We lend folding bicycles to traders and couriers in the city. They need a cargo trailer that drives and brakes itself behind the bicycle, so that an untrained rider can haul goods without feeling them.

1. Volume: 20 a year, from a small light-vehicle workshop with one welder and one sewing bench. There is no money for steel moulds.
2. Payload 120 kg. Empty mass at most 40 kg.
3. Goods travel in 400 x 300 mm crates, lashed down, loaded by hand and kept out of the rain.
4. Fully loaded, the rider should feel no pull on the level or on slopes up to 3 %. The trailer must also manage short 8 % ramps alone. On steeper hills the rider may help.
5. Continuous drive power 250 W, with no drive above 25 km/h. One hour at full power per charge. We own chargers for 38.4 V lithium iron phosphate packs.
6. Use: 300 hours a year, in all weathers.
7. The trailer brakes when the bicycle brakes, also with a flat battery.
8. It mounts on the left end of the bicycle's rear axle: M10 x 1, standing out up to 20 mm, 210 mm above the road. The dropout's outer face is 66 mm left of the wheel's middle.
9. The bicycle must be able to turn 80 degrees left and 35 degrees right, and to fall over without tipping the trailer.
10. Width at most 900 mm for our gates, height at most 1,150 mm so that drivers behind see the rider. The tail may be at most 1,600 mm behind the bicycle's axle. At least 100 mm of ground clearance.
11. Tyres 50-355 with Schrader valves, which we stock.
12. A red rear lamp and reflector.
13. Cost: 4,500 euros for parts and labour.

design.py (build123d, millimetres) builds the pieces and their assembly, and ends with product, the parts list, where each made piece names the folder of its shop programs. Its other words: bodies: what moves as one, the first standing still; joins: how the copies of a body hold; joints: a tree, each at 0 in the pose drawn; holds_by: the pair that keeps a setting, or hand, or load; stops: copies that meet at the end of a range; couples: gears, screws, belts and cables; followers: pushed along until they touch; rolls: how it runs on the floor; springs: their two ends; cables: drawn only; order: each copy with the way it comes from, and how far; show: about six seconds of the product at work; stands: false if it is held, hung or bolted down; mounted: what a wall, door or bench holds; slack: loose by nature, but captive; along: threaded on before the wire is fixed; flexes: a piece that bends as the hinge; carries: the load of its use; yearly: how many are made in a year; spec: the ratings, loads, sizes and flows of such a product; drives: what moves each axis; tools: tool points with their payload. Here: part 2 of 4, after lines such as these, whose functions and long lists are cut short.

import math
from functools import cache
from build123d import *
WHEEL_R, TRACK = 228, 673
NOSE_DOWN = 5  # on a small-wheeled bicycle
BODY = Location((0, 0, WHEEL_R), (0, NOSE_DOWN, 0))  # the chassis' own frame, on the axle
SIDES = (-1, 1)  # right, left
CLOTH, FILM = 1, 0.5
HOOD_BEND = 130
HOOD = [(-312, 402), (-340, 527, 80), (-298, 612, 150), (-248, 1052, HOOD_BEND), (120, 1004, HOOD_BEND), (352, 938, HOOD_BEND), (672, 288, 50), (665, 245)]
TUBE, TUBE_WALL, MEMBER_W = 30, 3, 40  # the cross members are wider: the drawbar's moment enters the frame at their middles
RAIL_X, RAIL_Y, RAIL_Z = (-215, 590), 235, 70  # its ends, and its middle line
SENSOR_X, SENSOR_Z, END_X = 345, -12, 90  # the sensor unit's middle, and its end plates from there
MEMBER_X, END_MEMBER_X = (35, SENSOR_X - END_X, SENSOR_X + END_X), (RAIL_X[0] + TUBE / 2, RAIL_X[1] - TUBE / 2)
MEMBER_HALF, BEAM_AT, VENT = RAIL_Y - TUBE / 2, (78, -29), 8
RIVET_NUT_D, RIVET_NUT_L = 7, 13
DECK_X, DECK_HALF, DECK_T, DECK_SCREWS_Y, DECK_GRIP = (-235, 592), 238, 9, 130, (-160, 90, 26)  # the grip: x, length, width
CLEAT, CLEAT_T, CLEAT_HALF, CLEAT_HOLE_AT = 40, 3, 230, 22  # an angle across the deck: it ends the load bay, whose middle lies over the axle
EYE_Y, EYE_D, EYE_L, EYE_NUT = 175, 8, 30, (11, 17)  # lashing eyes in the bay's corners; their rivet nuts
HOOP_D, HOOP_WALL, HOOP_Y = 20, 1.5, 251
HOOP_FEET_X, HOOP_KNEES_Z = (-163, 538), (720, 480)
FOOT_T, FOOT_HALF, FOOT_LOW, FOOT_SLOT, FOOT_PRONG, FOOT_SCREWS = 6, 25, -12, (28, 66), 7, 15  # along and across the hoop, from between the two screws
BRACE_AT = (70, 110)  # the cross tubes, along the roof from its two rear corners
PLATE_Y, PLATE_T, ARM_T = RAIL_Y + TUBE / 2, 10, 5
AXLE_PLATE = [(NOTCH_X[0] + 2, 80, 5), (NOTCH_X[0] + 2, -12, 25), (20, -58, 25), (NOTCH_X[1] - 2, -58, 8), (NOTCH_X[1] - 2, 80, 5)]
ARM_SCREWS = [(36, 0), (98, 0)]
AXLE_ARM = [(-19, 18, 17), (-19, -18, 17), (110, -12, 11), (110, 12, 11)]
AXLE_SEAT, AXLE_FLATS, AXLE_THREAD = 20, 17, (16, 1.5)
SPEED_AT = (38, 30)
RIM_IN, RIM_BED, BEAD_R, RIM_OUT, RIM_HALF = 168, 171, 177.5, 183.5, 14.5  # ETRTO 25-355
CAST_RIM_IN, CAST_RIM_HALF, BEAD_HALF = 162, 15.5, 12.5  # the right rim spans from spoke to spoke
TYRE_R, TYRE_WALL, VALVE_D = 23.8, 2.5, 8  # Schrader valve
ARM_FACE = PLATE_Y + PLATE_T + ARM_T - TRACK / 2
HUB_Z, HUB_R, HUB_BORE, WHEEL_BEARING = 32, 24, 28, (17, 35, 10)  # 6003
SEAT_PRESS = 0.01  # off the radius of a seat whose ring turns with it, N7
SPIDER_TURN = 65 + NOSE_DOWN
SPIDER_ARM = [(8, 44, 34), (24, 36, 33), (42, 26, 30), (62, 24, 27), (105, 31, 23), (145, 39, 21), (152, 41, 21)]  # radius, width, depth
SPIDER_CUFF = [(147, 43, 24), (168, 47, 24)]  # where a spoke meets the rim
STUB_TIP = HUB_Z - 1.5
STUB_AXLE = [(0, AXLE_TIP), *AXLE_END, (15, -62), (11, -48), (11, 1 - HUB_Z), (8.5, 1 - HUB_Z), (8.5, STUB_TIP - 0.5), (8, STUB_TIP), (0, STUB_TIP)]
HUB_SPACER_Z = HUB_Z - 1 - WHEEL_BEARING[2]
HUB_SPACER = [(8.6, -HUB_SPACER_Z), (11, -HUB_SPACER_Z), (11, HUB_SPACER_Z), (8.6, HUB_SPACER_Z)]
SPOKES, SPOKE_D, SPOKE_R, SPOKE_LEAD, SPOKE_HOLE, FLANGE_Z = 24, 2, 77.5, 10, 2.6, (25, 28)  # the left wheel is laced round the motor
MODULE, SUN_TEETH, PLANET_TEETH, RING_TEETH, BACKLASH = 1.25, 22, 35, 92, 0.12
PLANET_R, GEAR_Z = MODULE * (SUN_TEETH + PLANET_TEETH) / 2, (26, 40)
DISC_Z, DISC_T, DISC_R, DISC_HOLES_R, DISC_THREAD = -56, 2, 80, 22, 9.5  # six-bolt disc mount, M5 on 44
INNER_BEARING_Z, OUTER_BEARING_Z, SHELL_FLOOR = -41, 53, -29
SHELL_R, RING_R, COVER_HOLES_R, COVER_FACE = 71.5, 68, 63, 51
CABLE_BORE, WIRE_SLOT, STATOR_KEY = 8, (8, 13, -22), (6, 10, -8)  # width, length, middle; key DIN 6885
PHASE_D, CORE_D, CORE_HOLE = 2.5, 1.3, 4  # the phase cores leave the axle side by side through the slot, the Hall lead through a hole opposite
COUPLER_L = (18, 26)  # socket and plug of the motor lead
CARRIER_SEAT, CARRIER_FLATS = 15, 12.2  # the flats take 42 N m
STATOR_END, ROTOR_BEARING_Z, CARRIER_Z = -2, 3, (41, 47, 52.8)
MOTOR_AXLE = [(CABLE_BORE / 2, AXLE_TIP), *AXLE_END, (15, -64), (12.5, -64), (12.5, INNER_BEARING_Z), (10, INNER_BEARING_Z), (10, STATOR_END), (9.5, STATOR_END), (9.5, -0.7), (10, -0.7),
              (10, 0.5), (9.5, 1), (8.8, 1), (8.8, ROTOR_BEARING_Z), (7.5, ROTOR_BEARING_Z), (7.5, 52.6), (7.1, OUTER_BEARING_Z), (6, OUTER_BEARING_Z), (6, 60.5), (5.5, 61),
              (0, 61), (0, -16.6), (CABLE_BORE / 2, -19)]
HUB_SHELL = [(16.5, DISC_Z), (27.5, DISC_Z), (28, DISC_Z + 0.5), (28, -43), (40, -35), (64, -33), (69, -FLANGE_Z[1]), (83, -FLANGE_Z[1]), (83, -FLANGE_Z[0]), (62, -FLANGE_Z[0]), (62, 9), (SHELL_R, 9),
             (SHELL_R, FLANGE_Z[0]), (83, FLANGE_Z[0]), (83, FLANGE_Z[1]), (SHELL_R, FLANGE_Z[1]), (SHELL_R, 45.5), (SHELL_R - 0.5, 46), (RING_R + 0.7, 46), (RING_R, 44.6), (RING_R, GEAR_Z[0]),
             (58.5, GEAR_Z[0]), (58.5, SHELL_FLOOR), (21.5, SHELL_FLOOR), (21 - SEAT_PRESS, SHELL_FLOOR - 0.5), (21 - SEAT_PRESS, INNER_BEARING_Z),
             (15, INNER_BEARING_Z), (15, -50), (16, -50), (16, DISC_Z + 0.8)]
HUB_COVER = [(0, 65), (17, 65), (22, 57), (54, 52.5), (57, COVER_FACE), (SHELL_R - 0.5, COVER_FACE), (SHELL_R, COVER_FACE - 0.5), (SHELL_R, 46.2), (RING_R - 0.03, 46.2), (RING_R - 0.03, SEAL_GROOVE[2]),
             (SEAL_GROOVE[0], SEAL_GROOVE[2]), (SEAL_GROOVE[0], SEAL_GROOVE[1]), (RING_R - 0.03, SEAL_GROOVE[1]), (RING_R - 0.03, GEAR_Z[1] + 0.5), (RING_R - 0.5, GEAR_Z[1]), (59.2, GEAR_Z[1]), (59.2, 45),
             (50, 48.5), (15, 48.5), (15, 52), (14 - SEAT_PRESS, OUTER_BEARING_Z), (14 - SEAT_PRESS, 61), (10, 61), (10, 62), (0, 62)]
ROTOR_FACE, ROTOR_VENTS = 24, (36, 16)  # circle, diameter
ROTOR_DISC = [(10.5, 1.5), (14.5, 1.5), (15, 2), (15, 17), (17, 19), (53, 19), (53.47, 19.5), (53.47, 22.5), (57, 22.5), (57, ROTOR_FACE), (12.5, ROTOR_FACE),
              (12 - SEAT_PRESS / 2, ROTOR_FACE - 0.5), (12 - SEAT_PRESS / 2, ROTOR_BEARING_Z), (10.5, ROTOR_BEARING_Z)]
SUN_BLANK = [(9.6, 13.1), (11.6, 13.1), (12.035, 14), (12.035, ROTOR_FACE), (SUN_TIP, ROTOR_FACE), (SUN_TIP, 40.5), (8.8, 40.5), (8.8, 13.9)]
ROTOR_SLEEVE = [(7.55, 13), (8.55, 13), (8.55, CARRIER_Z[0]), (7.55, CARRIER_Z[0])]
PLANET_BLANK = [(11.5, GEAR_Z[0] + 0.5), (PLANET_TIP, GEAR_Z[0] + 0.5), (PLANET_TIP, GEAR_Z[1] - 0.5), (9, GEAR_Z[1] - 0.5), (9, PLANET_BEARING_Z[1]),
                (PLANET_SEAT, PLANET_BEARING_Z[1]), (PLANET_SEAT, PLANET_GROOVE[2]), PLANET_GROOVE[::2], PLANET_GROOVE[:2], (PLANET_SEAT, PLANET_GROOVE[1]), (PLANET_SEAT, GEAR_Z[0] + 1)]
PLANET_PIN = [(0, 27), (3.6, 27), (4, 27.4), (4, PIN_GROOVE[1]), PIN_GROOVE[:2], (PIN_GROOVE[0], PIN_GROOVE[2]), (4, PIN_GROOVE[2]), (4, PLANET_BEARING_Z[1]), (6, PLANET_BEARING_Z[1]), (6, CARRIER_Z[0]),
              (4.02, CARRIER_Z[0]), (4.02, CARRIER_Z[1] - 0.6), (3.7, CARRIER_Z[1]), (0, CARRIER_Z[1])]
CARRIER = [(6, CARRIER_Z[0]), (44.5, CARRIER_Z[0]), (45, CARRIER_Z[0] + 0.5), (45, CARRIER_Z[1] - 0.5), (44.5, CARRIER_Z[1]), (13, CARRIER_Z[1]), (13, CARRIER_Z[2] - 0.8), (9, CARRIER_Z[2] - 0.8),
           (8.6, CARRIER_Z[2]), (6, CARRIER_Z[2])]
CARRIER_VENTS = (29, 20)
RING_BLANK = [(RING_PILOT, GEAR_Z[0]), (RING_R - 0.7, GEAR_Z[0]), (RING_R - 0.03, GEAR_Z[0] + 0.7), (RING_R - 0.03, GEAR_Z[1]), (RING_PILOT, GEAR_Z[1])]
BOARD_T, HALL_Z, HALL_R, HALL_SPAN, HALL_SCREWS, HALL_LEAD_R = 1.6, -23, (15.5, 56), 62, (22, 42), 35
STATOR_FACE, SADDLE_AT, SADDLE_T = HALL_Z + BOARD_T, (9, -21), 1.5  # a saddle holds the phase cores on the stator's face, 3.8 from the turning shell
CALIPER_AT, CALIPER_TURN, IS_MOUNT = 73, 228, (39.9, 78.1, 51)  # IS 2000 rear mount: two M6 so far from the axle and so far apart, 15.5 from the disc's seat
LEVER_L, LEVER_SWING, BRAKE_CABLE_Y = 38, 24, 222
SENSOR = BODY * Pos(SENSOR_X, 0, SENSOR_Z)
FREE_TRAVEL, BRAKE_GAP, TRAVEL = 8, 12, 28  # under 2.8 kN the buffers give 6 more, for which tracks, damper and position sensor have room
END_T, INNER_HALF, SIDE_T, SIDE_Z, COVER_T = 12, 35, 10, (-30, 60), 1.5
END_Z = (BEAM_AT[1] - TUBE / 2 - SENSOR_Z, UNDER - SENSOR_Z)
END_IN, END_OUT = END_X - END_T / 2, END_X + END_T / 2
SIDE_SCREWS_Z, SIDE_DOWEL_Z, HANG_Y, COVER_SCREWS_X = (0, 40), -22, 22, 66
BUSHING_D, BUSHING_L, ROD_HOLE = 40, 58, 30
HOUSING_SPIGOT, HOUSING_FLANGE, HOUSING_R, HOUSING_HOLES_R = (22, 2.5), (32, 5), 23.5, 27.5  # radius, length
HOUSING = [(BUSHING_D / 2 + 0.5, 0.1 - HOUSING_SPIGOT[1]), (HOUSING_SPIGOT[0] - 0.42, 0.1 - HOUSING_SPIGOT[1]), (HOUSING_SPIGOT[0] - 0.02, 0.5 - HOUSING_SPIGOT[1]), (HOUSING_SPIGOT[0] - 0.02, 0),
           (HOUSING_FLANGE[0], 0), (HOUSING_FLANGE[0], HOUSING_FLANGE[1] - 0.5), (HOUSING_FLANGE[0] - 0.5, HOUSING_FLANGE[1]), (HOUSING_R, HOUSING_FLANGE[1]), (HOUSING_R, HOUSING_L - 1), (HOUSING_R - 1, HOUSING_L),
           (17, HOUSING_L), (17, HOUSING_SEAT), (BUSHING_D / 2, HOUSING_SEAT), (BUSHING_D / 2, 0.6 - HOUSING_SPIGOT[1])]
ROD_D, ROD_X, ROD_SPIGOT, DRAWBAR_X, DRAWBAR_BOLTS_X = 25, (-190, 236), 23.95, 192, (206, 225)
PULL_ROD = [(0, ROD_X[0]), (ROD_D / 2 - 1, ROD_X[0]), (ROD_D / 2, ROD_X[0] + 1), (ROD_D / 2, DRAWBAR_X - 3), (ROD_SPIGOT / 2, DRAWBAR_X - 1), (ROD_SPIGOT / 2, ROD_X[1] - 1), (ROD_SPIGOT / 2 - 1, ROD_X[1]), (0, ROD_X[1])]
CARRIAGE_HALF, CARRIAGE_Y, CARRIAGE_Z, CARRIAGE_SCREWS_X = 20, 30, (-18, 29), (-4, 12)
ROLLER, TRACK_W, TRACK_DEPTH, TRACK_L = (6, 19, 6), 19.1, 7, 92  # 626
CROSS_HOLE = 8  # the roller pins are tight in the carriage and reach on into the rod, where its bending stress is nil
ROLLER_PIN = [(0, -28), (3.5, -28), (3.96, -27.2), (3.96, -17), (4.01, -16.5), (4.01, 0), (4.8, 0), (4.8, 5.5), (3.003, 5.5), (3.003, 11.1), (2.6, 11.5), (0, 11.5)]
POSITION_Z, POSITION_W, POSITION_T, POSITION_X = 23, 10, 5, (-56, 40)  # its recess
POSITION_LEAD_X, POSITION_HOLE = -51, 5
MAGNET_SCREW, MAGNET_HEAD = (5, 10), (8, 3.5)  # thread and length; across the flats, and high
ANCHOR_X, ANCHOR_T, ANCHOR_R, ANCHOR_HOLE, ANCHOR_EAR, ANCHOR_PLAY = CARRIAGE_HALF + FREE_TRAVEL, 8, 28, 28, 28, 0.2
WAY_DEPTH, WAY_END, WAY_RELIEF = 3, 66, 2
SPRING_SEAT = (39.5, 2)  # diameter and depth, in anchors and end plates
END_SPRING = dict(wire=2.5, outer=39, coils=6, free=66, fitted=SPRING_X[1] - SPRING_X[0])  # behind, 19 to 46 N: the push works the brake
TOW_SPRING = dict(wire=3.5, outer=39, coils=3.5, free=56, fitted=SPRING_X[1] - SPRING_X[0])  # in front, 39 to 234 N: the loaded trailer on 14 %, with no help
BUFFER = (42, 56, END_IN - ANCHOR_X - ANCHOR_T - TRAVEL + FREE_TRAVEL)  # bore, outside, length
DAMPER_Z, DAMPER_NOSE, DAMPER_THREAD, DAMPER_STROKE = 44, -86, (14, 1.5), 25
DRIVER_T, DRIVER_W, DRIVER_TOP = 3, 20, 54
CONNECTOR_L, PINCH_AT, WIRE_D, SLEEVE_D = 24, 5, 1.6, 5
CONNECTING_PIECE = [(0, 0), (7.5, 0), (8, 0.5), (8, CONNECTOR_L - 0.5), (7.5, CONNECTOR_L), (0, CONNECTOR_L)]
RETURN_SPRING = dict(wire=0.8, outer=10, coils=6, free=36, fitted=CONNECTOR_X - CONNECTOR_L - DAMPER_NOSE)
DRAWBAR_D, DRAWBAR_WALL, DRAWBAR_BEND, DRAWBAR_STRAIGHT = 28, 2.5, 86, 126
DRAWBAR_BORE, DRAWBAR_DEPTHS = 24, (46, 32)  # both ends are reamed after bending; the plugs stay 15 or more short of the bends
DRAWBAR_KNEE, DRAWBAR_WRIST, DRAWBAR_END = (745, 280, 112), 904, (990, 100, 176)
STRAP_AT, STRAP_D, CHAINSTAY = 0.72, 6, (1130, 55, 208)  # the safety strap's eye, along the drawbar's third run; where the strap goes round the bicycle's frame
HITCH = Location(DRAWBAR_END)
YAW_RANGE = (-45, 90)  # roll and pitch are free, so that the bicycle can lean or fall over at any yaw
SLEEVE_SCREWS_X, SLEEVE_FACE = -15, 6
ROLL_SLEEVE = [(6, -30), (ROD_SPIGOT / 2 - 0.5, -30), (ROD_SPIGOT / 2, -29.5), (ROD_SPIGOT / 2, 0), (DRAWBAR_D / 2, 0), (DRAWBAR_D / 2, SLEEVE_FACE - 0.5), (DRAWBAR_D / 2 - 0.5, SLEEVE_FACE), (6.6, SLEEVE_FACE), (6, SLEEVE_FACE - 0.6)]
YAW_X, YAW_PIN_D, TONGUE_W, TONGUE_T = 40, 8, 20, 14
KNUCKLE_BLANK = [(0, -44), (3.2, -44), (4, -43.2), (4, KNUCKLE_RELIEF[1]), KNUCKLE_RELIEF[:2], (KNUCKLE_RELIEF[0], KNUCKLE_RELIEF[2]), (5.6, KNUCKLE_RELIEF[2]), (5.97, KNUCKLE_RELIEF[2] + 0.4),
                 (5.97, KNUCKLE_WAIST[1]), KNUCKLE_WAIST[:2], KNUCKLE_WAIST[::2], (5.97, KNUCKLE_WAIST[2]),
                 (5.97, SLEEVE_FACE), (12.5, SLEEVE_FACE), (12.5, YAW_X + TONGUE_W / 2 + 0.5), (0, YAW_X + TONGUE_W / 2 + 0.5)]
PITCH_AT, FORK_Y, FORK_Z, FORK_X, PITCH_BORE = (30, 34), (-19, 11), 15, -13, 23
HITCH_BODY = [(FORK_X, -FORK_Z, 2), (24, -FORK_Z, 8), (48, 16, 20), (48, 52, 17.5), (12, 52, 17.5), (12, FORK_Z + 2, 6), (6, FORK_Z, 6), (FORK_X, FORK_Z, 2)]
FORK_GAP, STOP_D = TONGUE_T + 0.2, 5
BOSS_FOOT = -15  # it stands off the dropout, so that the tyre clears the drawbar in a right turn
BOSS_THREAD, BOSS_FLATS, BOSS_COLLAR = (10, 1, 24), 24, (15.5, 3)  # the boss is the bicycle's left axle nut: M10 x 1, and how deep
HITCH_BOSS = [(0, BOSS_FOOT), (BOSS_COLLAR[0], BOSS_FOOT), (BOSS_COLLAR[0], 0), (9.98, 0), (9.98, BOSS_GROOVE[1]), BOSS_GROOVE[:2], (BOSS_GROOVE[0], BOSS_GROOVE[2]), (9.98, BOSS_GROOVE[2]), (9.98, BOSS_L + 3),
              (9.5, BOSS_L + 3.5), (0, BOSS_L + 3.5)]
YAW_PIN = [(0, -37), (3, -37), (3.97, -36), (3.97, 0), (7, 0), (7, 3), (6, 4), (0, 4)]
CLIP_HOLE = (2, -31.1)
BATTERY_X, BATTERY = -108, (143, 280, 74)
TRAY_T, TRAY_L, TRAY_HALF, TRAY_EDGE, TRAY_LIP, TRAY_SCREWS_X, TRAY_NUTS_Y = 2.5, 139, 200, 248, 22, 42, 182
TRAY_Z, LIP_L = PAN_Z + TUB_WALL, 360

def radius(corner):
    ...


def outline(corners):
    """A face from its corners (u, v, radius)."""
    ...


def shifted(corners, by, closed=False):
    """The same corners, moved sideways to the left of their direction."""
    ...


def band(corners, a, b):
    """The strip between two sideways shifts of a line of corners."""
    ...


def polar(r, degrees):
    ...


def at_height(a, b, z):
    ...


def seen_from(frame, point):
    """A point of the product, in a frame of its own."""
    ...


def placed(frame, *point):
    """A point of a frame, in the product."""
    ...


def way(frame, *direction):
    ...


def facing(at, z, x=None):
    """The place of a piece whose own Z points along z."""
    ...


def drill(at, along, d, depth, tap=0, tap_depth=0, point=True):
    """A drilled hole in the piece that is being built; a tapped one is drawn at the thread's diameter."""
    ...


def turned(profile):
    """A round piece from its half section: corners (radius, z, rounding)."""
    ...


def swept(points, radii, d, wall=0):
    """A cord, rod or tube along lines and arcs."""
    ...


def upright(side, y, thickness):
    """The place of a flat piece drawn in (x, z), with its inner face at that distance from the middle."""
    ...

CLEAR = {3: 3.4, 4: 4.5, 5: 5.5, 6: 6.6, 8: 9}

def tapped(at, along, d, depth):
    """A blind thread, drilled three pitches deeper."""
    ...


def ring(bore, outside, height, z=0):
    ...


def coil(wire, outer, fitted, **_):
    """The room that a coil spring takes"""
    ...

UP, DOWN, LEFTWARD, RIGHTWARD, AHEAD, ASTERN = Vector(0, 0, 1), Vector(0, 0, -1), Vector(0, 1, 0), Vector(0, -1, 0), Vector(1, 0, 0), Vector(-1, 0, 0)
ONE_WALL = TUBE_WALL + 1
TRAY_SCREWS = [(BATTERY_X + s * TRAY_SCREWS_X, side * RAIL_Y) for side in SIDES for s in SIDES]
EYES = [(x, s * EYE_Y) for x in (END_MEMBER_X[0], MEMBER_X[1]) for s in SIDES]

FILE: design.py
def axle_plate(sensor):
    with BuildPart() as plate:
        with BuildSketch():
            add(outline(AXLE_PLATE))
            Circle(AXLE_SEAT / 2, mode=Mode.SUBTRACT)
        extrude(amount=PLATE_T)
        for at, d in [(BEAM_AT, VENT), *((p, 6) for p in ARM_SCREWS), *[(SPEED_AT, 8)] * sensor]:
            drill(at, UP, d, PLATE_T, point=False)
    return plate.part


def make_right_axle_plate():
    return axle_plate(False)


def make_left_axle_plate():
    return axle_plate(True)


def at_caliper(u, v):
    """A point along and across the radius on which the caliper sits."""
    return tuple(Vector(u, v).rotate(Axis.Z, CALIPER_TURN))[:2]


IS_ANGLE = math.degrees(math.acos((IS_MOUNT[0] ** 2 + IS_MOUNT[1] ** 2 - IS_MOUNT[2] ** 2) / (2 * IS_MOUNT[0] * IS_MOUNT[1])))
CALIPER_LUGS = [(IS_MOUNT[0], 0), polar(IS_MOUNT[1], IS_ANGLE)]
CALIPER_SCREWS = [at_caliper(*lug) for lug in CALIPER_LUGS]
TORQUE_ARM = [AXLE_ARM[0], (-19, -10, 10), (-38, -24, 8), (-16, -87, 8), (0, -87, 8), (30, -15, 20), *AXLE_ARM[2:]]


def axle_arm(corners, holes):
    """Its slot takes the axle's flats."""
    with BuildPart() as arm:
        with BuildSketch():
            add(outline(corners))
            add(Circle(AXLE_SEAT / 2 + 0.15, mode=Mode.PRIVATE) & Rectangle(AXLE_FLATS + 0.25, 2 * AXLE_SEAT, mode=Mode.PRIVATE), mode=Mode.SUBTRACT)
            with Locations(*holes):
                Circle(CLEAR[6] / 2, mode=Mode.SUBTRACT)
        extrude(amount=ARM_T)
    return arm.part


def make_axle_arm():
    return axle_arm(AXLE_ARM, ARM_SCREWS)


def make_torque_arm():
    return axle_arm(TORQUE_ARM, ARM_SCREWS + CALIPER_SCREWS)


DECK_SCREWS = [(x, s * DECK_SCREWS_Y) for x in (*END_MEMBER_X, MEMBER_X[1]) for s in SIDES]


def make_deck():
    with BuildPart() as deck:
        with BuildSketch():
            with Locations((sum(DECK_X) / 2, 0)):
                RectangleRounded(DECK_X[1] - DECK_X[0], 2 * DECK_HALF, 25)
            with Locations((DECK_GRIP[0], 0)):
                SlotOverall(*DECK_GRIP[1:], rotation=90, mode=Mode.SUBTRACT)
            with Locations(*EYES):
                Circle(CLEAR[EYE_D] / 2, mode=Mode.SUBTRACT)
        extrude(amount=DECK_T)
        with Locations(*((x, y, DECK_T) for x, y in DECK_SCREWS)):
            CounterSinkHole(CLEAR[5] / 2, 5.6, counter_sink_angle=90)
    return deck.part


def make_cleat():
    """Its X runs across the deck, its Y forward from the face that the load meets."""
    with BuildPart() as cleat:
        with BuildSketch(Plane.YZ):
            add(band([(0, CLEAT), (0, 0), (CLEAT, 0)], 0, CLEAT_T))
        extrude(amount=CLEAT_HALF, both=True)
        for s in SIDES:
            drill((s * EYE_Y, CLEAT_HOLE_AT, 0), UP, CLEAR[EYE_D], CLEAT_T, point=False)
    return cleat.part


# ================================================================ hoops
HOOP_R = HOOD_BEND - 2 * CLOTH - HOOP_D / 2
FEET_AT = [placed(BODY, x, 0, RAIL_Z) for x in HOOP_FEET_X]


def hoop_line():
    """The hoop's corners, from its rear end to its front end."""
    line = shifted(HOOD, HOOP_R - HOOD_BEND)
    knees = [Vector(at_height(*line[2:4], HOOP_KNEES_Z[0])), Vector(at_height(*line[5:7], HOOP_KNEES_Z[1]))]
    ends = [(foot := Vector(at.X, at.Z)) + (knee - foot).normalized() * FOOT_SLOT[0] for at, knee in zip(FEET_AT, knees)]
    return [ends[0], knees[0], *(Vector(c[:2]) for c in line[3:6]), knees[1], ends[1]]


HOOP = hoop_line()
BRACES = [HOOP[2 + k] + (HOOP[3 + k] - HOOP[2 + k]).normalized() * (at + HOOP_R * (k == 0)) for k, at in enumerate(BRACE_AT)]


def foot_place(side, k):
    """On a rail's outer face, with its Y up the hoop's rear or front leg."""
    leg = (HOOP[1] - HOOP[0], HOOP[-2] - HOOP[-1])[k]
    return facing((FEET_AT[k].X, side * PLATE_Y, FEET_AT[k].Z), (0, side, 0), (-side * leg.Y, 0, side * leg.X))


FEET = [foot_place(side, k) for side in SIDES for k in range(2)]
FOOT_BOLTS = [foot * Pos(s * FOOT_SCREWS, 0) for foot in FEET for s in SIDES]
FOOT = [(FOOT_HALF, FOOT_LOW, 8), (FOOT_HALF, FOOT_SLOT[0], 20), (HOOP_D / 2 + FOOT_PRONG, FOOT_SLOT[1], 3), (HOOP_D / 2, FOOT_SLOT[1], 1), (HOOP_D / 2, FOOT_SLOT[0])]
FOOT += [(-c[0], *c[1:]) for c in FOOT[::-1]]
RAIL_HOLES = [*(((p.X, -TUBE / 2, p.Z - RAIL_Z), LEFTWARD, RIVET_NUT_D, TUBE + 1) for bolt in FOOT_BOLTS[:4] for p in [seen_from(BODY, bolt.position)]),
              *(((x, 0, -TUBE / 2), UP, RIVET_NUT_D, ONE_WALL) for x, _ in TRAY_SCREWS[:2])]


def make_hoop():
    return swept(HOOP, [HOOP_R] * (len(HOOP) - 2), HOOP_D, HOOP_WALL)


def make_hoop_foot():
    """A fork, welded along both sides of the hoop's end."""
    with BuildPart() as foot:
        extrude(outline(FOOT), amount=FOOT_T)
        with Locations(*((s * FOOT_SCREWS, 0, FOOT_T) for s in SIDES)):
            CounterSinkHole(CLEAR[5] / 2, 5.6, counter_sink_angle=90)
    return foot.part


BRACE_HALF = HOOP_Y - 4


def make_cross_tube():
    """Its ends are coped, and welded to the hoops."""
    with BuildPart() as tube:
        with BuildSketch(Plane.YZ):
            Circle(HOOP_D / 2)
            Circle(HOOP_D / 2 - HOOP_WALL, mode=Mode.SUBTRACT)
        extrude(amount=BRACE_HALF, both=True)
        with Locations(*((s * HOOP_Y, 0) for s in SIDES)):
            Cylinder(HOOP_D / 2, 2 * HOOP_D, mode=Mode.SUBTRACT)
    return tube.part


# ================================================================ wheels
RIGHT = BODY * Location((0, -TRACK / 2, 0), (90, 0, 0))
LEFT = BODY * Location((0, TRACK / 2, 0), (-90, 0, 0))
RIGHT_WHEEL, LEFT_WHEEL = RIGHT * Rot(0, 0, SPIDER_TURN), LEFT * Rot(0, 0, 90 - NOSE_DOWN)
RIGHT_VALVE = -60  # midway between two spokes; the left wheel's valve lies on its X
TYRE_MID = WHEEL_R - TYRE_R


def radial(r, degrees, z=0):
    """A place on a wheel whose Z points away from the axle."""
    return facing((*polar(r, degrees), z), (*polar(1, degrees), 0), (0, 0, 1))


def spoke_ends(k):
    """The k-th spoke's hole in its flange, its elbow, and its seat in the rim; they lead and trail in turn."""
    side, turn = SIDES[k % 2], (k + 0.5) * 360 / SPOKES
    x, y = polar(SPOKE_R, turn + SPOKE_LEAD * SIDES[k // 2 % 2])
    return Vector(x, y, side * FLANGE_Z[1]), Vector(x, y, side * (FLANGE_Z[0] - 1.8)), Vector(*polar(RIM_BED - 1, turn))


def spoke_place(k):
    head, elbow, seat = spoke_ends(k)
    return facing(head, head - elbow, (seat.X - head.X, seat.Y - head.Y, 0))


def nipple_place(k):
    _, elbow, seat = spoke_ends(k)
    return facing(seat, seat - elbow)


def both_sides(half):
    return [*half, *((c[0], -c[1], radius(c)) for c in half[::-1])]


RIM_WELL = [(RIM_OUT, BEAD_HALF), (BEAD_R, BEAD_HALF), (BEAD_R, 9.5), (RIM_BED, 7)]
CAST_RIM_WELL = [*RIM_WELL[1:3], (*RIM_WELL[3], 3)]
RIM_SECTION = both_sides([(RIM_IN, 9, 3), (RIM_IN + 5, RIM_HALF, 3), (RIM_OUT, RIM_HALF), *RIM_WELL])
CAST_RIM_CROWN = [(CAST_RIM_IN, 0), (CAST_RIM_IN + 0.06, 3), (CAST_RIM_IN + 1, 9, 5), (RIM_BED + 1, CAST_RIM_HALF, 6)]
NIPPLE_HOLE, VALVE_HOLE = 4.6, VALVE_D + 0.5


def make_left_rim():
    seat = turned([(0, -6), (NIPPLE_HOLE / 2, -6), (NIPPLE_HOLE / 2, -0.1), (NIPPLE_HOLE / 2 + 2.1, 2), (0, 2)])
    with BuildPart() as rim:
        add(turned(RIM_SECTION))
        add([*(nipple_place(k) * seat for k in range(SPOKES)), radial(RIM_IN - 2, 0) * ring(0, VALVE_HOLE, 8)], mode=Mode.SUBTRACT)
    return rim.part


def make_tyre():
    bead, inner = BEAD_HALF, TYRE_R - TYRE_WALL
    with BuildPart() as tyre:
        with BuildSketch(Plane.XZ):
            with Locations((TYRE_MID, 0)):
                Circle(TYRE_R)
            with Locations((BEAD_R, 0)):
                Rectangle(10, 2 * bead, align=(Align.MIN, Align.CENTER))
                Rectangle(12, 2 * (bead - TYRE_WALL), align=(Align.MIN, Align.CENTER), mode=Mode.SUBTRACT)
            with Locations((TYRE_MID, 0)):
                Circle(inner, mode=Mode.SUBTRACT)
                with PolarLocations(TYRE_R, 4, -33, 88):  # grooves of the tread
                    Rectangle(1.8, 1.6, mode=Mode.SUBTRACT)
        revolve(axis=Axis.Z)
    return tyre.part


def make_inner_tube():
    with BuildPart() as tube:
        Torus(TYRE_MID, TYRE_R - TYRE_WALL)
        add(radial(RIM_IN, 0) * turned([(0, -24), (3.5, -24, 1), (4.2, -14), (3.6, -14), (3.6, -3), (VALVE_D / 2, -3), (VALVE_D / 2, 22), (0, 22)]))  # the valve
        Torus(TYRE_MID, TYRE_R - TYRE_WALL - 1, mode=Mode.SUBTRACT)
    return tube.part


def make_spoke():
    _, elbow, seat = (seen_from(spoke_place(0), p) for p in spoke_ends(0))
    with BuildPart() as spoke:
        add(swept([(0, 0, 0), elbow, seat], [1.6], SPOKE_D))
        add(turned([(0, 0), (2, 0), (2, 0.5), (1, 1.3), (0, 1.3)]))
    return spoke.part


def make_nipple():
    return turned([(SPOKE_D / 2, -11), (2, -11), (2, -0.4), (3.2, 0.8), (3.2, 1.4), (2, 2.2), (SPOKE_D / 2, 2.2)])


@cache
def spider_casting(stock=0):
    """Hub, three oval spokes and the rim, still without its well; the hub has 2 degrees of draft each way."""
    end = HUB_Z + stock
    with BuildPart() as casting:
        add(turned([(0, -end), (HUB_R - end * 0.035, -end), (HUB_R, 0), (HUB_R - end * 0.035, end), (0, end)]))
        for k, sections in [(k, sections) for k in range(3) for sections in (SPIDER_ARM, SPIDER_CUFF)]:
            for r, wide, deep in sections:
                with BuildSketch(Plane(radial(r, 120 * k))):
                    Ellipse(deep / 2, wide / 2)
            loft()
        fillet([e for e in casting.edges() if e.geom_type == GeomType.BSPLINE and e.length > 5 and all(Vector(p.X, p.Y).length < HUB_R + 0.1 for p in (e @ 0, e @ 0.5, e @ 1))], 4)
        add(turned(both_sides([*CAST_RIM_CROWN, (RIM_OUT, CAST_RIM_HALF)])[:-1]))
    return casting.part


def make_wheel_spider():
    seat, depth = WHEEL_BEARING[1] / 2 - SEAT_PRESS, HUB_SPACER_Z
    with BuildPart() as spider:
        add(spider_casting())
        add(turned(both_sides([(RIM_OUT + 1, BEAD_HALF), *CAST_RIM_WELL])), mode=Mode.SUBTRACT)
        half = [(seat + 0.5, HUB_Z), (seat, HUB_Z - 0.5), (seat, depth), (HUB_BORE / 2, depth)]
        add(turned([(0, HUB_Z), *half, *((r, -z) for r, z in half[::-1]), (0, -HUB_Z)]), mode=Mode.SUBTRACT)
        drill((*polar(BEAD_R, RIGHT_VALVE), 0), (*polar(-1, RIGHT_VALVE), 0), VALVE_HOLE, 20, point=False)
    return spider.part


def axle_flats():
    with Locations(*((s * (AXLE_FLATS / 2 + 2.5), 0, ARM_FACE - 10) for s in SIDES)):
        Box(5, AXLE_SEAT, 20, mode=Mode.SUBTRACT)


def make_stub_axle():
    with BuildPart() as axle:
        add(turned(STUB_AXLE))
        axle_flats()
        tapped((0, 0, STUB_TIP), DOWN, 8, 17)
    return axle.part


def make_hub_spacer():
    return turned(HUB_SPACER)


# ================================================================ hub motor: outer rotor, sun, three planets on a fixed carrier, ring in the shell
PLANETS = [120 * k for k in range(3)]
COVER_HOLES = [polar(COVER_HOLES_R, 60 * k) for k in range(6)]
RING_HOLES = [polar(COVER_HOLES_R, 90 - NOSE_DOWN + 60 * k) for k in range(6)]
DISC_HOLES = [polar(DISC_HOLES_R, 60 * k) for k in range(6)]
HALL_HOLES = [polar(HALL_SCREWS[0], 90 + s * HALL_SCREWS[1]) for s in SIDES]
SADDLE_HOLES = [(s * SADDLE_AT[0], SADDLE_AT[1]) for s in SIDES]
STATOR_HOLES, CORE_Z = HALL_HOLES + SADDLE_HOLES, HALL_Z - CORE_D / 2
AXLE_SLOTS = [(*WIRE_SLOT, 0), (*STATOR_KEY, 10 - 3.5)]  # width, length, middle, floor


def tooth_points(teeth, root, tip, thicker):
    """For each tooth the points up one involute flank and down the other; the first tooth lies on X."""
    pressure, pitch_r = math.radians(20), MODULE * teeth / 2
    base, involute = pitch_r * math.cos(pressure), lambda a: math.tan(a) - a
    half = lambda r: math.degrees((math.pi * MODULE / 2 + thicker) / 2 / pitch_r + involute(pressure) - involute(math.acos(min(base / r, 1))))
    low = max(root, base)
    radii = [*[root] * (root < base), low, (low + tip) / 2, tip]
    return [[polar(r, 360 * k / teeth + s * half(r)) for s, rs in ((-1, radii), (1, radii[::-1])) for r in rs] for k in range(teeth)]


def gear_face(teeth):
    points, edges = tooth_points(teeth, MODULE * (teeth / 2 - 1.25), MODULE * (teeth / 2 + 1) + 0.05, -BACKLASH), []
    for tooth, following in zip(points, [*points[1:], points[0]]):
        n = len(tooth) // 2
        edges += [Edge.make_three_point_arc(*tooth[n - 3:n]), Edge.make_line(*tooth[n - 1:n + 1]), Edge.make_three_point_arc(*tooth[n:n + 3]), Edge.make_line(tooth[-1], following[0])]
        edges += [Edge.make_line(*tooth[:2]), Edge.make_line(*tooth[-2:])] * (n > 3)
    return Face(Wire(edges))


def hobbed(blank, teeth):
    with BuildPart() as gear:
        add(turned(blank))
        extrude(gear_face(teeth), amount=100, both=True, mode=Mode.INTERSECT)
    return gear.part


def make_sun_gear():
    return hobbed(SUN_BLANK, SUN_TEETH)


def make_planet_gear():
    return hobbed(PLANET_BLANK, PLANET_TEETH)


RING_GAPS = [p for tooth in tooth_points(RING_TEETH, MODULE * (RING_TEETH / 2 - 1), MODULE * (RING_TEETH / 2 + 1.25), BACKLASH) for p in tooth]


def make_ring_gear():
    with BuildPart() as gear:
        add(turned(RING_BLANK))
        extrude(outline(RING_GAPS), amount=100, mode=Mode.SUBTRACT)
        for at in RING_HOLES:
            drill(at, UP, 4.3, 100, point=False)
    return gear.part


def make_motor_axle():
    with BuildPart() as axle:
        add(turned(MOTOR_AXLE))
        axle_flats()
        with Locations(*((s * (CARRIER_FLATS / 2 + 2.5), 0, CARRIER_Z[0] - 0.2 + 10) for s in SIDES)):
            Box(5, CARRIER_SEAT, 20, mode=Mode.SUBTRACT)
        for width, length, middle, floor in AXLE_SLOTS:
            with BuildSketch(Plane(origin=(0, -floor, middle), x_dir=(0, 0, 1), z_dir=RIGHTWARD)):
                SlotOverall(length, width)
            extrude(amount=12, mode=Mode.SUBTRACT)
        drill((0, 0, CORE_Z), LEFTWARD, CORE_HOLE, 12, point=False)
    return axle.part


def make_hub_shell():
    with BuildPart() as shell:
        add(turned(HUB_SHELL))
        for k in range(SPOKES):
            head, elbow, _ = spoke_ends(k)
            drill(head, elbow - head, SPOKE_HOLE, 4, point=False)
        for x, y in COVER_HOLES:
            tapped((x, y, GEAR_Z[0]), DOWN, 4, 12)
        for x, y in DISC_HOLES:
            tapped((x, y, DISC_Z), UP, 5, DISC_THREAD)
    return shell.part


def drilled(profile, *patterns):
    """A turned piece with holes along its axis: (places, diameter)."""
    with BuildPart() as piece:
        add(turned(profile))
        for places, d in patterns:
            with Locations(*places):
                Cylinder(d / 2, 200, mode=Mode.SUBTRACT)
    return piece.part


ROTOR_HOLES = [polar(ROTOR_VENTS[0], 60 * k) for k in range(6)]
PIN_HOLES, CARRIER_HOLES = [polar(PLANET_R, a) for a in PLANETS], [polar(CARRIER_VENTS[0], a + 60) for a in PLANETS]
CARRIER_HOLE = (CARRIER_SEAT + 0.08, CARRIER_FLATS + 0.05)


def make_hub_cover():
    return drilled(HUB_COVER, (COVER_HOLES, 4.3))


def make_rotor_disc():
    return drilled(ROTOR_DISC, (ROTOR_HOLES, ROTOR_VENTS[1]))


def make_planet_carrier():
    with BuildPart() as carrier:
        add(drilled(CARRIER, (PIN_HOLES, 8), (CARRIER_HOLES, CARRIER_VENTS[1])))
        with BuildSketch():
            Circle(CARRIER_HOLE[0] / 2)
            Rectangle(CARRIER_HOLE[1], 2 * CARRIER_SEAT, mode=Mode.INTERSECT)
        extrude(amount=100, mode=Mode.SUBTRACT)
    return carrier.part

def make_planet_pin():
    return turned(PLANET_PIN)


def make_rotor_sleeve():
    return turned(ROTOR_SLEEVE)


def make_lip_seal():
    return turned([(12.3, 1.2), (13.5, 0), (16, 0), (16, 6), (15, 6), (15, 1.5), (14, 1.5), (12.3, 4.5)])


def make_motor_socket():
    """Its tail is potted in the axle's bore, which it seals."""
    return turned([(0, -10), (CABLE_BORE / 2 - 0.05, -10), (CABLE_BORE / 2 - 0.05, 0), (6.5, 0), (6.5, COUPLER_L[0]), (5, COUPLER_L[0]), (5, COUPLER_L[0] - 10), (0, COUPLER_L[0] - 10)])


def make_motor_plug():
    return turned([(0, -10), (5.02, -10), (5.02, 0), (6.5, 0), (6.5, 16), (4.2, COUPLER_L[1]), (0, COUPLER_L[1])])


def make_stator():
    """18 wound teeth, 100 across and 24 long, on a keyed hub; the wires come in through its nose."""
    face = STATOR_FACE
    with BuildPart() as stator:
        add(turned([(10.5, SHELL_FLOOR), (13, SHELL_FLOOR), (13, face), (27, face), (27, -13), (30, -13), (30, 11), (24, 11), (24, STATOR_END), (10, STATOR_END), (10, SHELL_FLOOR + 0.5)]))
        with BuildSketch(Plane.XY.offset(-13)):
            Circle(50)
            Circle(47.5, mode=Mode.SUBTRACT)
            with PolarLocations(49, 18, 10):
                Rectangle(6, 2, mode=Mode.SUBTRACT)
        extrude(amount=24)
        for k in range(18):
            with BuildSketch(Plane(radial(29, 20 * k, -1))):
                RectangleRounded(35, 9.6, 4)
            extrude(amount=19)
        with Locations((0, -6.4)):
            Box(STATOR_KEY[0], 12.8, 200, mode=Mode.SUBTRACT)
        for y, width in ((-10, WIRE_SLOT[0]), (10, CORE_HOLE)):
            with Locations((0, y, (SHELL_FLOOR + face) / 2)):
                Box(width, 10, face - SHELL_FLOOR, mode=Mode.SUBTRACT)
        for x, y in STATOR_HOLES:
            drill((x, y, face), UP, 3, 7, point=False)
    return stator.part


def make_wire_saddle():
    half = [(-SADDLE_AT[0] - 4, 0), (-WIRE_SLOT[0] / 2, 0), (-WIRE_SLOT[0] / 2, PHASE_D)]
    with BuildPart() as saddle:
        add(folded([*half, *((-x, z) for x, z in half[::-1])], SADDLE_T, 7))
        for s in SIDES:
            drill((s * SADDLE_AT[0], 0, 0), UP, 3.2, SADDLE_T, point=False)
    return saddle.part


def make_magnet_ring():
    """20 magnets in a steel sleeve."""
    with BuildPart() as rotor:
        add(ring(107, 114, 40.5, -18))
        with BuildSketch(Plane.XY.offset(-18)):
            Circle(53.5)
            Circle(50.5, mode=Mode.SUBTRACT)
            with PolarLocations(52, 20):
                Rectangle(6, 1.5, mode=Mode.SUBTRACT)
        extrude(amount=30)
    return rotor.part


def hall_outline():
    with BuildSketch() as board:
        Circle(HALL_R[1])
        Circle(HALL_R[0], mode=Mode.SUBTRACT)
        Polygon((0, 0), *(polar(2 * HALL_R[1], 90 + a) for a in (-HALL_SPAN, 0, HALL_SPAN)), align=None, mode=Mode.INTERSECT)
    return board.face()


def bare_board(face, holes):
    with BuildPart() as board:
        extrude(face, amount=BOARD_T, dir=UP)
        for at in holes:
            drill(at, UP, 3.2, BOARD_T, point=False)
    return board.part


def make_hall_board():
    return bare_board(hall_outline(), HALL_HOLES)


# ================================================================ brake
def make_brake_disc():
    with BuildPart() as disc:
        with BuildSketch():
            Circle(DISC_R)
            Circle(16.5, mode=Mode.SUBTRACT)
            for k in range(6):
                add(Rot(0, 0, 60 * k) * outline([(*polar(r, a), 4) for r, a in ((31, 10), (62, 22), (66, 45), (62, 68), (31, 50))]), mode=Mode.SUBTRACT)
            with Locations(*DISC_HOLES):
                Circle(2.65, mode=Mode.SUBTRACT)
            with PolarLocations(72.5, 24):
                Circle(2.5, mode=Mode.SUBTRACT)
        extrude(amount=DISC_T)
    return disc.part


DISC_Y, ARM_Y = TRACK / 2 + DISC_Z - DISC_T / 2, TRACK / 2 + ARM_FACE
CALIPER = BODY * upright(1, DISC_Y, 0) * Pos(*at_caliper(CALIPER_AT, 0))  # on the disc's middle, Z inboard
CABLE_PLANE, LEVER_FACE = DISC_Y - BRAKE_CABLE_Y, 43
CABLE_PINCH = polar(LEVER_L, 180 + LEVER_SWING / 2)
CABLE_STOP = (CABLE_PINCH[0], 26)


def make_caliper_body():
    lugs = [(u - CALIPER_AT, v) for u, v in CALIPER_LUGS]
    turn, gap = Rot(0, 0, CALIPER_TURN), DISC_T / 2 + 0.3
    with BuildPart() as body:
        add(turned([(0, gap), (15, gap), (15, 4), (17, 4), (17, LEVER_FACE, 2), (5.05, LEVER_FACE), (5.05, 30), (8.1, 30), (8.1, 25.8), (0, 25.8)]))
        add(turned([(0, -gap), (15, -gap), (15, -13, 4), (0, -13)]))
        extrude(Pos(0, 0, -10) * turn * outline([(9.5, -22, 3), (26, -14, 6), (26, 14, 6), (9.5, 22, 3)]), amount=20, dir=UP)
        extrude(Pos(0, 0, 4) * turn * outline([(-43, -7, 7), (-4, -18, 4), (12, -18, 4), (12, 18, 4), (-2, 53, 7), (-14, 53, 7)]), amount=DISC_Y - ARM_Y - 4, dir=UP)
        extrude(Pos(0, 0, 35) * outline([(-10, -8), (-6, 14), (CABLE_STOP[0] + 6, CABLE_STOP[1] + 3, 2), (CABLE_STOP[0] - 6, CABLE_STOP[1] + 3, 2), (CABLE_STOP[0] - 6, CABLE_STOP[1] - 6, 2)]), amount=6, dir=UP)
        with Locations((CABLE_STOP[0], CABLE_STOP[1] - 1, 35)):
            Box(11, 7, CABLE_PLANE - 29, align=(Align.CENTER, Align.CENTER, Align.MIN))
        drill((CABLE_STOP[0], CABLE_STOP[1] + 4, CABLE_PLANE), RIGHTWARD, 2.4, 12, SLEEVE_D + 0.4, 4, point=False)
        for at in lugs:
            drill((turn * Pos(*at, 4)).position, UP, 6, DISC_Y - ARM_Y, point=False)
    return body.part


def make_caliper_lever():
    with BuildPart() as lever:
        add(turned([(0, 26), (8, 26), (8, 29.9), (5, 29.9), (5, LEVER_FACE + 0.1), (11, LEVER_FACE + 0.1), (11, LEVER_FACE + 7), (0, LEVER_FACE + 7)]))
        with BuildSketch(Plane.XY.offset(LEVER_FACE + 1)):
            SlotCenterPoint((CABLE_PINCH[0] / 2, CABLE_PINCH[1] / 2), CABLE_PINCH, 12)
        extrude(amount=5)
        with Locations((*CABLE_PINCH, LEVER_FACE + 1)):
            Cylinder(5, CABLE_PLANE - LEVER_FACE + 4, align=(Align.CENTER, Align.CENTER, Align.MIN))
    return lever.part


def make_speed_sensor():
    return turned([(0, 0), (4, 0), (4, 38), (3, 41), (0, 41)])


# ================================================================ sensor unit
BUSHING_HOLES = [polar(HOUSING_HOLES_R, 45 + 90 * k) for k in range(4)]
COVER_SCREWS = [(a * COVER_SCREWS_X, b * (INNER_HALF + SIDE_T / 2)) for a in SIDES for b in SIDES]
SIDE_SCREWS = [(s * END_X, z) for s in SIDES for z in SIDE_SCREWS_Z]
SIDE_DOWELS = [(s * END_X, SIDE_DOWEL_Z) for s in SIDES]
DOWEL_D, DOWEL_IN = 4, 7


def along_rod(x, direction=AHEAD, z=0):
    return SENSOR * facing((x, 0, z), direction, LEFTWARD * direction.X)


def end_plate(upper_hole, tub_screws):
    """Drawn flat, with its inner face on z = 0."""
    with BuildPart() as plate:
        with BuildSketch():
            add(outline([(-INNER_HALF, END_Z[0]), (INNER_HALF, END_Z[0]), (INNER_HALF, END_Z[1]), (-INNER_HALF, END_Z[1])]))
            with Locations(*BUSHING_HOLES):
                Circle(2, mode=Mode.SUBTRACT)
            with Locations((0, DAMPER_Z)):
                Circle(upper_hole / 2, mode=Mode.SUBTRACT)
        extrude(amount=END_T)
        spring, (spigot, depth) = SPRING_SEAT[0] / 2, HOUSING_SPIGOT
        add(turned([(0, 0), (spring, 0), (spring, SPRING_SEAT[1]), (ROD_HOLE / 2, SPRING_SEAT[1]), (ROD_HOLE / 2, END_T - depth), (spigot, END_T - depth), (spigot, END_T), (0, END_T)]), mode=Mode.SUBTRACT)
        for s in SIDES:
            for z in SIDE_SCREWS_Z:
                tapped((s * INNER_HALF, z, END_T / 2), (-s, 0, 0), 5, 12)
            drill((s * INNER_HALF, SIDE_DOWEL_Z, END_T / 2), (-s, 0, 0), DOWEL_D, DOWEL_IN + 1.5)
            tapped((s * HANG_Y, END_Z[1], END_T / 2), RIGHTWARD, 6, 15)
        if tub_screws:
            tapped((0, END_Z[0], END_T / 2), LEFTWARD, 5, 10.5)
    return plate.part


def make_front_plate():
    return end_plate(6, True)


def make_back_plate():
    return end_plate(DAMPER_THREAD[0], False)


POSITION_RECESS = [(POSITION_X[end], POSITION_Z + side * POSITION_W / 2, 3) for end, side in ((0, -1), (1, -1), (1, 1), (0, 1))]
WAY_W = ANCHOR_EAR + 2 * ANCHOR_PLAY


def anchor_way(end):
    """Its inner end is the anchor's stop; the cutter runs out sideways there, so that the stop is flat."""
    corners = [(ANCHOR_X, -WAY_W / 2), (WAY_END, -WAY_W / 2, 3), (WAY_END, WAY_W / 2, 3), (ANCHOR_X, WAY_W / 2)]
    with BuildSketch() as way_:
        add(outline([(end * c[0], *c[1:]) for c in corners]))
        with Locations((end * (ANCHOR_X + WAY_RELIEF), 0)):
            SlotCenterToCenter(WAY_W, 2 * WAY_RELIEF, rotation=90)
    return way_.face()


def side_member(sensor):
    """Drawn flat, with its inner face on z = 0 and its metal below."""
    with BuildPart() as member:
        with BuildSketch():
            add(outline([(-END_OUT, SIDE_Z[0]), (END_OUT, SIDE_Z[0]), (END_OUT, SIDE_Z[1]), (-END_OUT, SIDE_Z[1])]))
            with Locations(*SIDE_SCREWS):
                Circle(CLEAR[5] / 2, mode=Mode.SUBTRACT)
            with Locations(*SIDE_DOWELS):
                Circle(DOWEL_D / 2, mode=Mode.SUBTRACT)
        extrude(amount=-SIDE_T)
        with BuildSketch():
            RectangleRounded(TRACK_L, TRACK_W, 6)
        extrude(amount=-TRACK_DEPTH, mode=Mode.SUBTRACT)
        for s in SIDES:
            extrude(anchor_way(s), amount=WAY_DEPTH, dir=DOWN, mode=Mode.SUBTRACT)
            tapped((s * COVER_SCREWS_X, SIDE_Z[0], -SIDE_T / 2), LEFTWARD, 4, 10)
            tapped((s * COVER_SCREWS_X, SIDE_Z[1], -SIDE_T / 2), RIGHTWARD, 4, 10)
        if sensor:
            extrude(outline(POSITION_RECESS), amount=POSITION_T, dir=DOWN, mode=Mode.SUBTRACT)
            drill((POSITION_LEAD_X, POSITION_Z, 0), DOWN, POSITION_HOLE, SIDE_T, point=False)
    return member.part


def make_right_side_member():
    return side_member(False)


def make_left_side_member():
    return side_member(True)


def make_position_sensor():
    """A potted row of Hall elements, its range centred on neutral; the tail holds the electronics and the lead's sleeve."""
    with BuildPart() as strip:
        extrude(outline(shifted(POSITION_RECESS, 0.2, closed=True)), amount=POSITION_T, dir=DOWN)
        with Locations((POSITION_LEAD_X, POSITION_Z, -POSITION_T)):
            Cylinder(2.2, SIDE_T - POSITION_T, align=(Align.CENTER, Align.CENTER, Align.MAX))
    return strip.part


def make_magnet_screw():
    """The magnet is potted flush in its head, and magnetised along its axis."""
    (d, length), (flats, height) = MAGNET_SCREW, MAGNET_HEAD
    with BuildPart() as piece:
        with BuildSketch():
            RegularPolygon(flats / 2, 6, major_radius=False)
        extrude(amount=height)
        add(turned([(0, -length), (0.4 * d, -length), (d / 2, 0.1 * d - length), (d / 2, 0), (0, 0)]))
    return piece.part


def make_sensor_cover():
    with BuildPart() as cover:
        with BuildSketch():
            RectangleRounded(2 * END_IN - 0.6, 2 * (INNER_HALF + SIDE_T), 2)
            with Locations(*COVER_SCREWS):
                Circle(CLEAR[4] / 2, mode=Mode.SUBTRACT)
        extrude(amount=COVER_T)
    return cover.part


def make_ball_bushing():
    return turned([(ROD_D / 2 + 0.025, 1), (16, 1), (16, 0), (BUSHING_D / 2 - 0.5, 0), (BUSHING_D / 2 - 0.01, 0.5), (BUSHING_D / 2 - 0.01, BUSHING_L - 0.5), (BUSHING_D / 2 - 0.5, BUSHING_L), (16, BUSHING_L),
                   (16, BUSHING_L - 1), (ROD_D / 2 + 0.025, BUSHING_L - 1)])


def make_bushing_housing():
    """It shuts the bushing in against the end plate, so that no towing force reaches it."""
    return drilled(HOUSING, (BUSHING_HOLES, CLEAR[4]))


def make_pull_rod():
    with BuildPart() as rod:
        add(turned(PULL_ROD))
        for x, d in ((0, CROSS_HOLE), *((x, 6.2) for x in DRAWBAR_BOLTS_X)):
            drill((ROD_D / 2, 0, x), ASTERN, d, ROD_D, point=False)
    return rod.part


CARRIAGE_OUTLINE = [(-CARRIAGE_Y, CARRIAGE_Z[0], 2), (CARRIAGE_Y, CARRIAGE_Z[0], 2), (CARRIAGE_Y, CARRIAGE_Z[1], 2), (-CARRIAGE_Y, CARRIAGE_Z[1], 2)]


def make_carriage():
    """Drawn with its Z along the rod, its X to the left."""
    with BuildPart() as carriage:
        extrude(outline(CARRIAGE_OUTLINE), amount=CARRIAGE_HALF, both=True)
        add(turned([(0, -CARRIAGE_HALF), (ROD_D / 2, -CARRIAGE_HALF), (ROD_D / 2, CARRIAGE_HALF - 0.5), (ROD_D / 2 + 0.5, CARRIAGE_HALF), (0, CARRIAGE_HALF)]), mode=Mode.SUBTRACT)
        for x in CARRIAGE_SCREWS_X:
            tapped((0, CARRIAGE_Z[1], x), RIGHTWARD, 5, 10.5)
        drill((CARRIAGE_Y, 0, 0), ASTERN, CROSS_HOLE, 2 * CARRIAGE_Y, point=False)
        tapped((CARRIAGE_Y, POSITION_Z, 0), ASTERN, MAGNET_SCREW[0], 12)
    return carriage.part


def make_roller_pin():
    return turned(ROLLER_PIN)


def anchor_outline():
    with BuildSketch() as anchor:
        Circle(ANCHOR_R)
        Rectangle(2 * (INNER_HALF + WAY_DEPTH - ANCHOR_PLAY), ANCHOR_EAR)
        fillet([v for v in anchor.vertices() if abs(v.X) < ANCHOR_R], 6)
    return anchor.face()


def make_anchor_piece():
    """Drawn with its Z along the rod, its X across."""
    with BuildPart() as anchor:
        extrude(anchor_outline(), amount=ANCHOR_T, dir=UP)
        drill((0, 0, ANCHOR_T), DOWN, ANCHOR_HOLE, ANCHOR_T, *SPRING_SEAT, point=False)
    return anchor.part


def make_buffer():
    """Polyurethane tube, 80 Shore A; the whole towing force ends on it, and on the end plate behind it."""
    return ring(*BUFFER)


def make_end_spring():
    return coil(**END_SPRING)


def make_tow_spring():
    return coil(**TOW_SPRING)


def make_return_spring():
    return coil(**RETURN_SPRING)


DRIVER_LINE = [(-CARRIAGE_HALF, DRIVER_TOP), (-CARRIAGE_HALF, CARRIAGE_Z[1], 2 * DRIVER_T), (CARRIAGE_HALF + 2, CARRIAGE_Z[1])]
DRIVER_EYE = 4


def folded(line, thickness, width):
    """A strip of sheet whose underside follows a line in (x, z)."""
    with BuildPart() as strip:
        with BuildSketch(Plane.XZ):
            add(band(line, 0, thickness))
        extrude(amount=width / 2, both=True)
    return strip.part


def make_driver():
    with BuildPart() as driver:
        add(folded(DRIVER_LINE, DRIVER_T, DRIVER_W))
        for x in CARRIAGE_SCREWS_X:
            drill((x, 0, CARRIAGE_Z[1]), UP, CLEAR[5], DRIVER_T, point=False)
        drill((-CARRIAGE_HALF, 0, DAMPER_Z), AHEAD, DRIVER_EYE, DRIVER_T, point=False)
    return driver.part


def make_connecting_piece():
    """Screwed on the damper's rod; two set screws pinch the brake wire in its nose."""
    with BuildPart() as piece:
        add(turned(CONNECTING_PIECE))
        tapped((0, 0, 0), UP, 5, 8)
        drill((0, 0, CONNECTOR_L), DOWN, 2, 9)
        drill((0, 8, CONNECTOR_L - PINCH_AT), RIGHTWARD, 4, 16, point=False)
    return piece.part


STROKE = TRAVEL - BRAKE_GAP


def make_damper_body():
    r = DAMPER_THREAD[0] / 2
    return turned([(3.03, 0), (r, 0), (r, -79), (r - 1, -80), (0, -80), (0, -18 - DAMPER_STROKE), (5, -18 - DAMPER_STROKE), (5, -12), (3.03, -12)])


def make_damper_rod():
    out = RETURN_SPRING["fitted"]
    return turned([(0, -18), (4.97, -18), (4.97, -12), (3, -12), (3, out), (2.5, out), (2.5, out + 6), (0, out + 6)])


def make_cable_adjuster():
    return turned([(1.2, -14), (3, -14), (3, 8), (5, 8), (5, 20), (2.7, 20), (2.7, 11), (1.2, 11)])


# ================================================================ drawbar and hitch
DRAWBAR = [placed(SENSOR, DRAWBAR_X, 0, 0), placed(SENSOR, DRAWBAR_X + DRAWBAR_STRAIGHT, 0, 0), Vector(DRAWBAR_KNEE), Vector(DRAWBAR_WRIST, *DRAWBAR_END[1:]), Vector(DRAWBAR_END)]
DRAWBAR_HOLES = [*((placed(SENSOR, x, 0, 0), 6.2) for x in DRAWBAR_BOLTS_X), (placed(HITCH, SLEEVE_SCREWS_X, 0, 0), 6.2)]
DRAWBAR_ENDS = [(DRAWBAR[k], (DRAWBAR[inner] - DRAWBAR[k]).normalized(), depth) for k, inner, depth in zip((0, -1), (1, -2), DRAWBAR_DEPTHS)]
ROLL_AXIS = HITCH * facing((0, 0, 0), AHEAD, LEFTWARD)
FORK = HITCH * Pos(YAW_X, 0, 0)
PITCH_AXIS = FORK * facing((PITCH_AT[0], FORK_Y[0], PITCH_AT[1]), LEFTWARD, DOWN)
THIRD_RUN = (DRAWBAR[3] - DRAWBAR[2]).normalized()
EYE_AT, EYE_DOWN = DRAWBAR[2] + (DRAWBAR[3] - DRAWBAR[2]) * STRAP_AT, (DOWN - THIRD_RUN * DOWN.dot(THIRD_RUN)).normalized()
STRAP_EYE = facing(EYE_AT + EYE_DOWN * DRAWBAR_D / 2, EYE_DOWN, AHEAD - EYE_DOWN * AHEAD.dot(EYE_DOWN))
YAW_STOP = tuple(Vector(-8, -(TONGUE_W + STOP_D) / 2).rotate(Axis.Z, -YAW_RANGE[0]))[:2]


def make_drawbar():
    """It bows to the left, round the bicycle's rear wheel."""
    with BuildPart() as drawbar:
        add(swept(DRAWBAR, [DRAWBAR_BEND] * 3, DRAWBAR_D, DRAWBAR_WALL))
        for at, d in DRAWBAR_HOLES:
            drill(at + RIGHTWARD * DRAWBAR_D, LEFTWARD, d, 2 * DRAWBAR_D, point=False)
        for at, along, depth in DRAWBAR_ENDS:
            drill(at, along, DRAWBAR_BORE, depth, point=False)
        drill(EYE_AT + EYE_DOWN * DRAWBAR_D, -EYE_DOWN, 6.2, 2 * DRAWBAR_D, point=False)
    return drawbar.part


def make_safety_strap():
    """A sling, looped through the eye bolt. It hangs slack under the hitch, goes round the bicycle's chainstay, and its hook snaps back on to it."""
    ring_middle, pull, loop = placed(STRAP_EYE, 0, 0, 2.3 * 6), way(STRAP_EYE, *polar(1, 30)[:1], 0, polar(1, 30)[1]), 12
    looped = ring_middle + pull * (1.25 * 6 - STRAP_D / 2 + loop)
    (x, y, z), stay = CHAINSTAY, 16
    sag = looped + pull * 40
    corners = [looped + pull * loop, sag, (x - 40, y + stay + 10, sag.Z), (x, y + stay, z - 60), (x, y + stay, z + stay), (x, y - stay, z + stay), (x, y - stay, z - 30)]
    with BuildPart() as strap:
        with Locations(facing(looped, pull.cross(way(STRAP_EYE, 0, 1, 0)), pull)):
            Torus(loop, STRAP_D / 2)
        add(swept(corners, [30, 50, 50, stay - 1, stay - 1], STRAP_D - 1))
        with Locations((x, y + 2.5, z - 28)):
            Torus(stay + 2.5, 2)  # the hook is drawn as a ring
    return strap.part


def make_roll_sleeve():
    with BuildPart() as sleeve:
        add(turned(ROLL_SLEEVE))
        drill((DRAWBAR_D, 0, SLEEVE_SCREWS_X), ASTERN, 6, 2 * DRAWBAR_D, point=False)
    return sleeve.part


TONGUE = [(-TONGUE_W / 2, SLEEVE_FACE), (TONGUE_W / 2, SLEEVE_FACE), (TONGUE_W / 2, YAW_X + TONGUE_W / 2, TONGUE_W / 2), (-TONGUE_W / 2, YAW_X + TONGUE_W / 2, TONGUE_W / 2)]


def make_knuckle():
    with BuildPart() as knuckle:
        add(turned(KNUCKLE_BLANK))
        split(bisect_by=Plane.XY.offset(SLEEVE_FACE), keep=Keep.BOTTOM)
        with BuildSketch(Plane.XZ):
            add(outline(TONGUE))
            with Locations((0, YAW_X)):
                Circle(YAW_PIN_D / 2, mode=Mode.SUBTRACT)
        extrude(amount=TONGUE_T / 2, both=True)
    return knuckle.part


def make_hitch_body():
    with BuildPart() as body:
        with BuildSketch(Plane.XZ.offset(-FORK_Y[0])):
            add(outline(HITCH_BODY))
            with Locations(PITCH_AT):
                Circle(PITCH_BORE / 2, mode=Mode.SUBTRACT)
            with Locations((TONGUE_W / 2 + 0.05, 0)):
                Rectangle(40, FORK_GAP, align=(Align.MAX, Align.CENTER), mode=Mode.SUBTRACT)
        extrude(amount=FORK_Y[0] - FORK_Y[1])
        for at, d in (((0, 0), YAW_PIN_D), (YAW_STOP, STOP_D)):
            drill((*at, FORK_Z + 1), DOWN, d, 2 * FORK_Z + 2, point=False)
    return body.part


def make_hitch_boss():
    """It takes the place of the bicycle's axle nut, and is tightened like one, by its hexagon."""
    d, pitch, depth = BOSS_THREAD
    with BuildPart() as boss:
        add(turned(HITCH_BOSS))
        with BuildSketch(Plane.XY.offset(BOSS_FOOT)):
            Circle(BOSS_COLLAR[0] + 1)
            RegularPolygon(BOSS_FLATS / 2, 6, major_radius=False, mode=Mode.SUBTRACT)
        extrude(amount=-BOSS_FOOT - BOSS_COLLAR[1], mode=Mode.SUBTRACT)
        drill((0, 0, BOSS_FOOT), UP, d - pitch, depth + 3 * pitch, d, depth)
    return boss.part


def make_yaw_pin():
    with BuildPart() as pin:
        add(turned(YAW_PIN))
        drill((YAW_PIN_D, 0, CLIP_HOLE[1]), ASTERN, CLIP_HOLE[0], 2 * YAW_PIN_D, point=False)
    return pin.part


def make_spring_clip():
    return swept([(14, 0), (-26, 0), (-26, 10), (-14, 10), (-6.5, 2.6), (0, 6.5), (6.5, 2.6), (13, 7)], [4.9, 4.9, 4, 2, 4.9, 2], 1.6)


# ================================================================ battery
TRAY = BODY * Location((BATTERY_X, 0, 0), (0, 0, 90))  # its X runs to the left
BATTERY_Z = TRAY_Z + TRAY_T
BATTERY_TOP = BATTERY_Z + BATTERY[2]
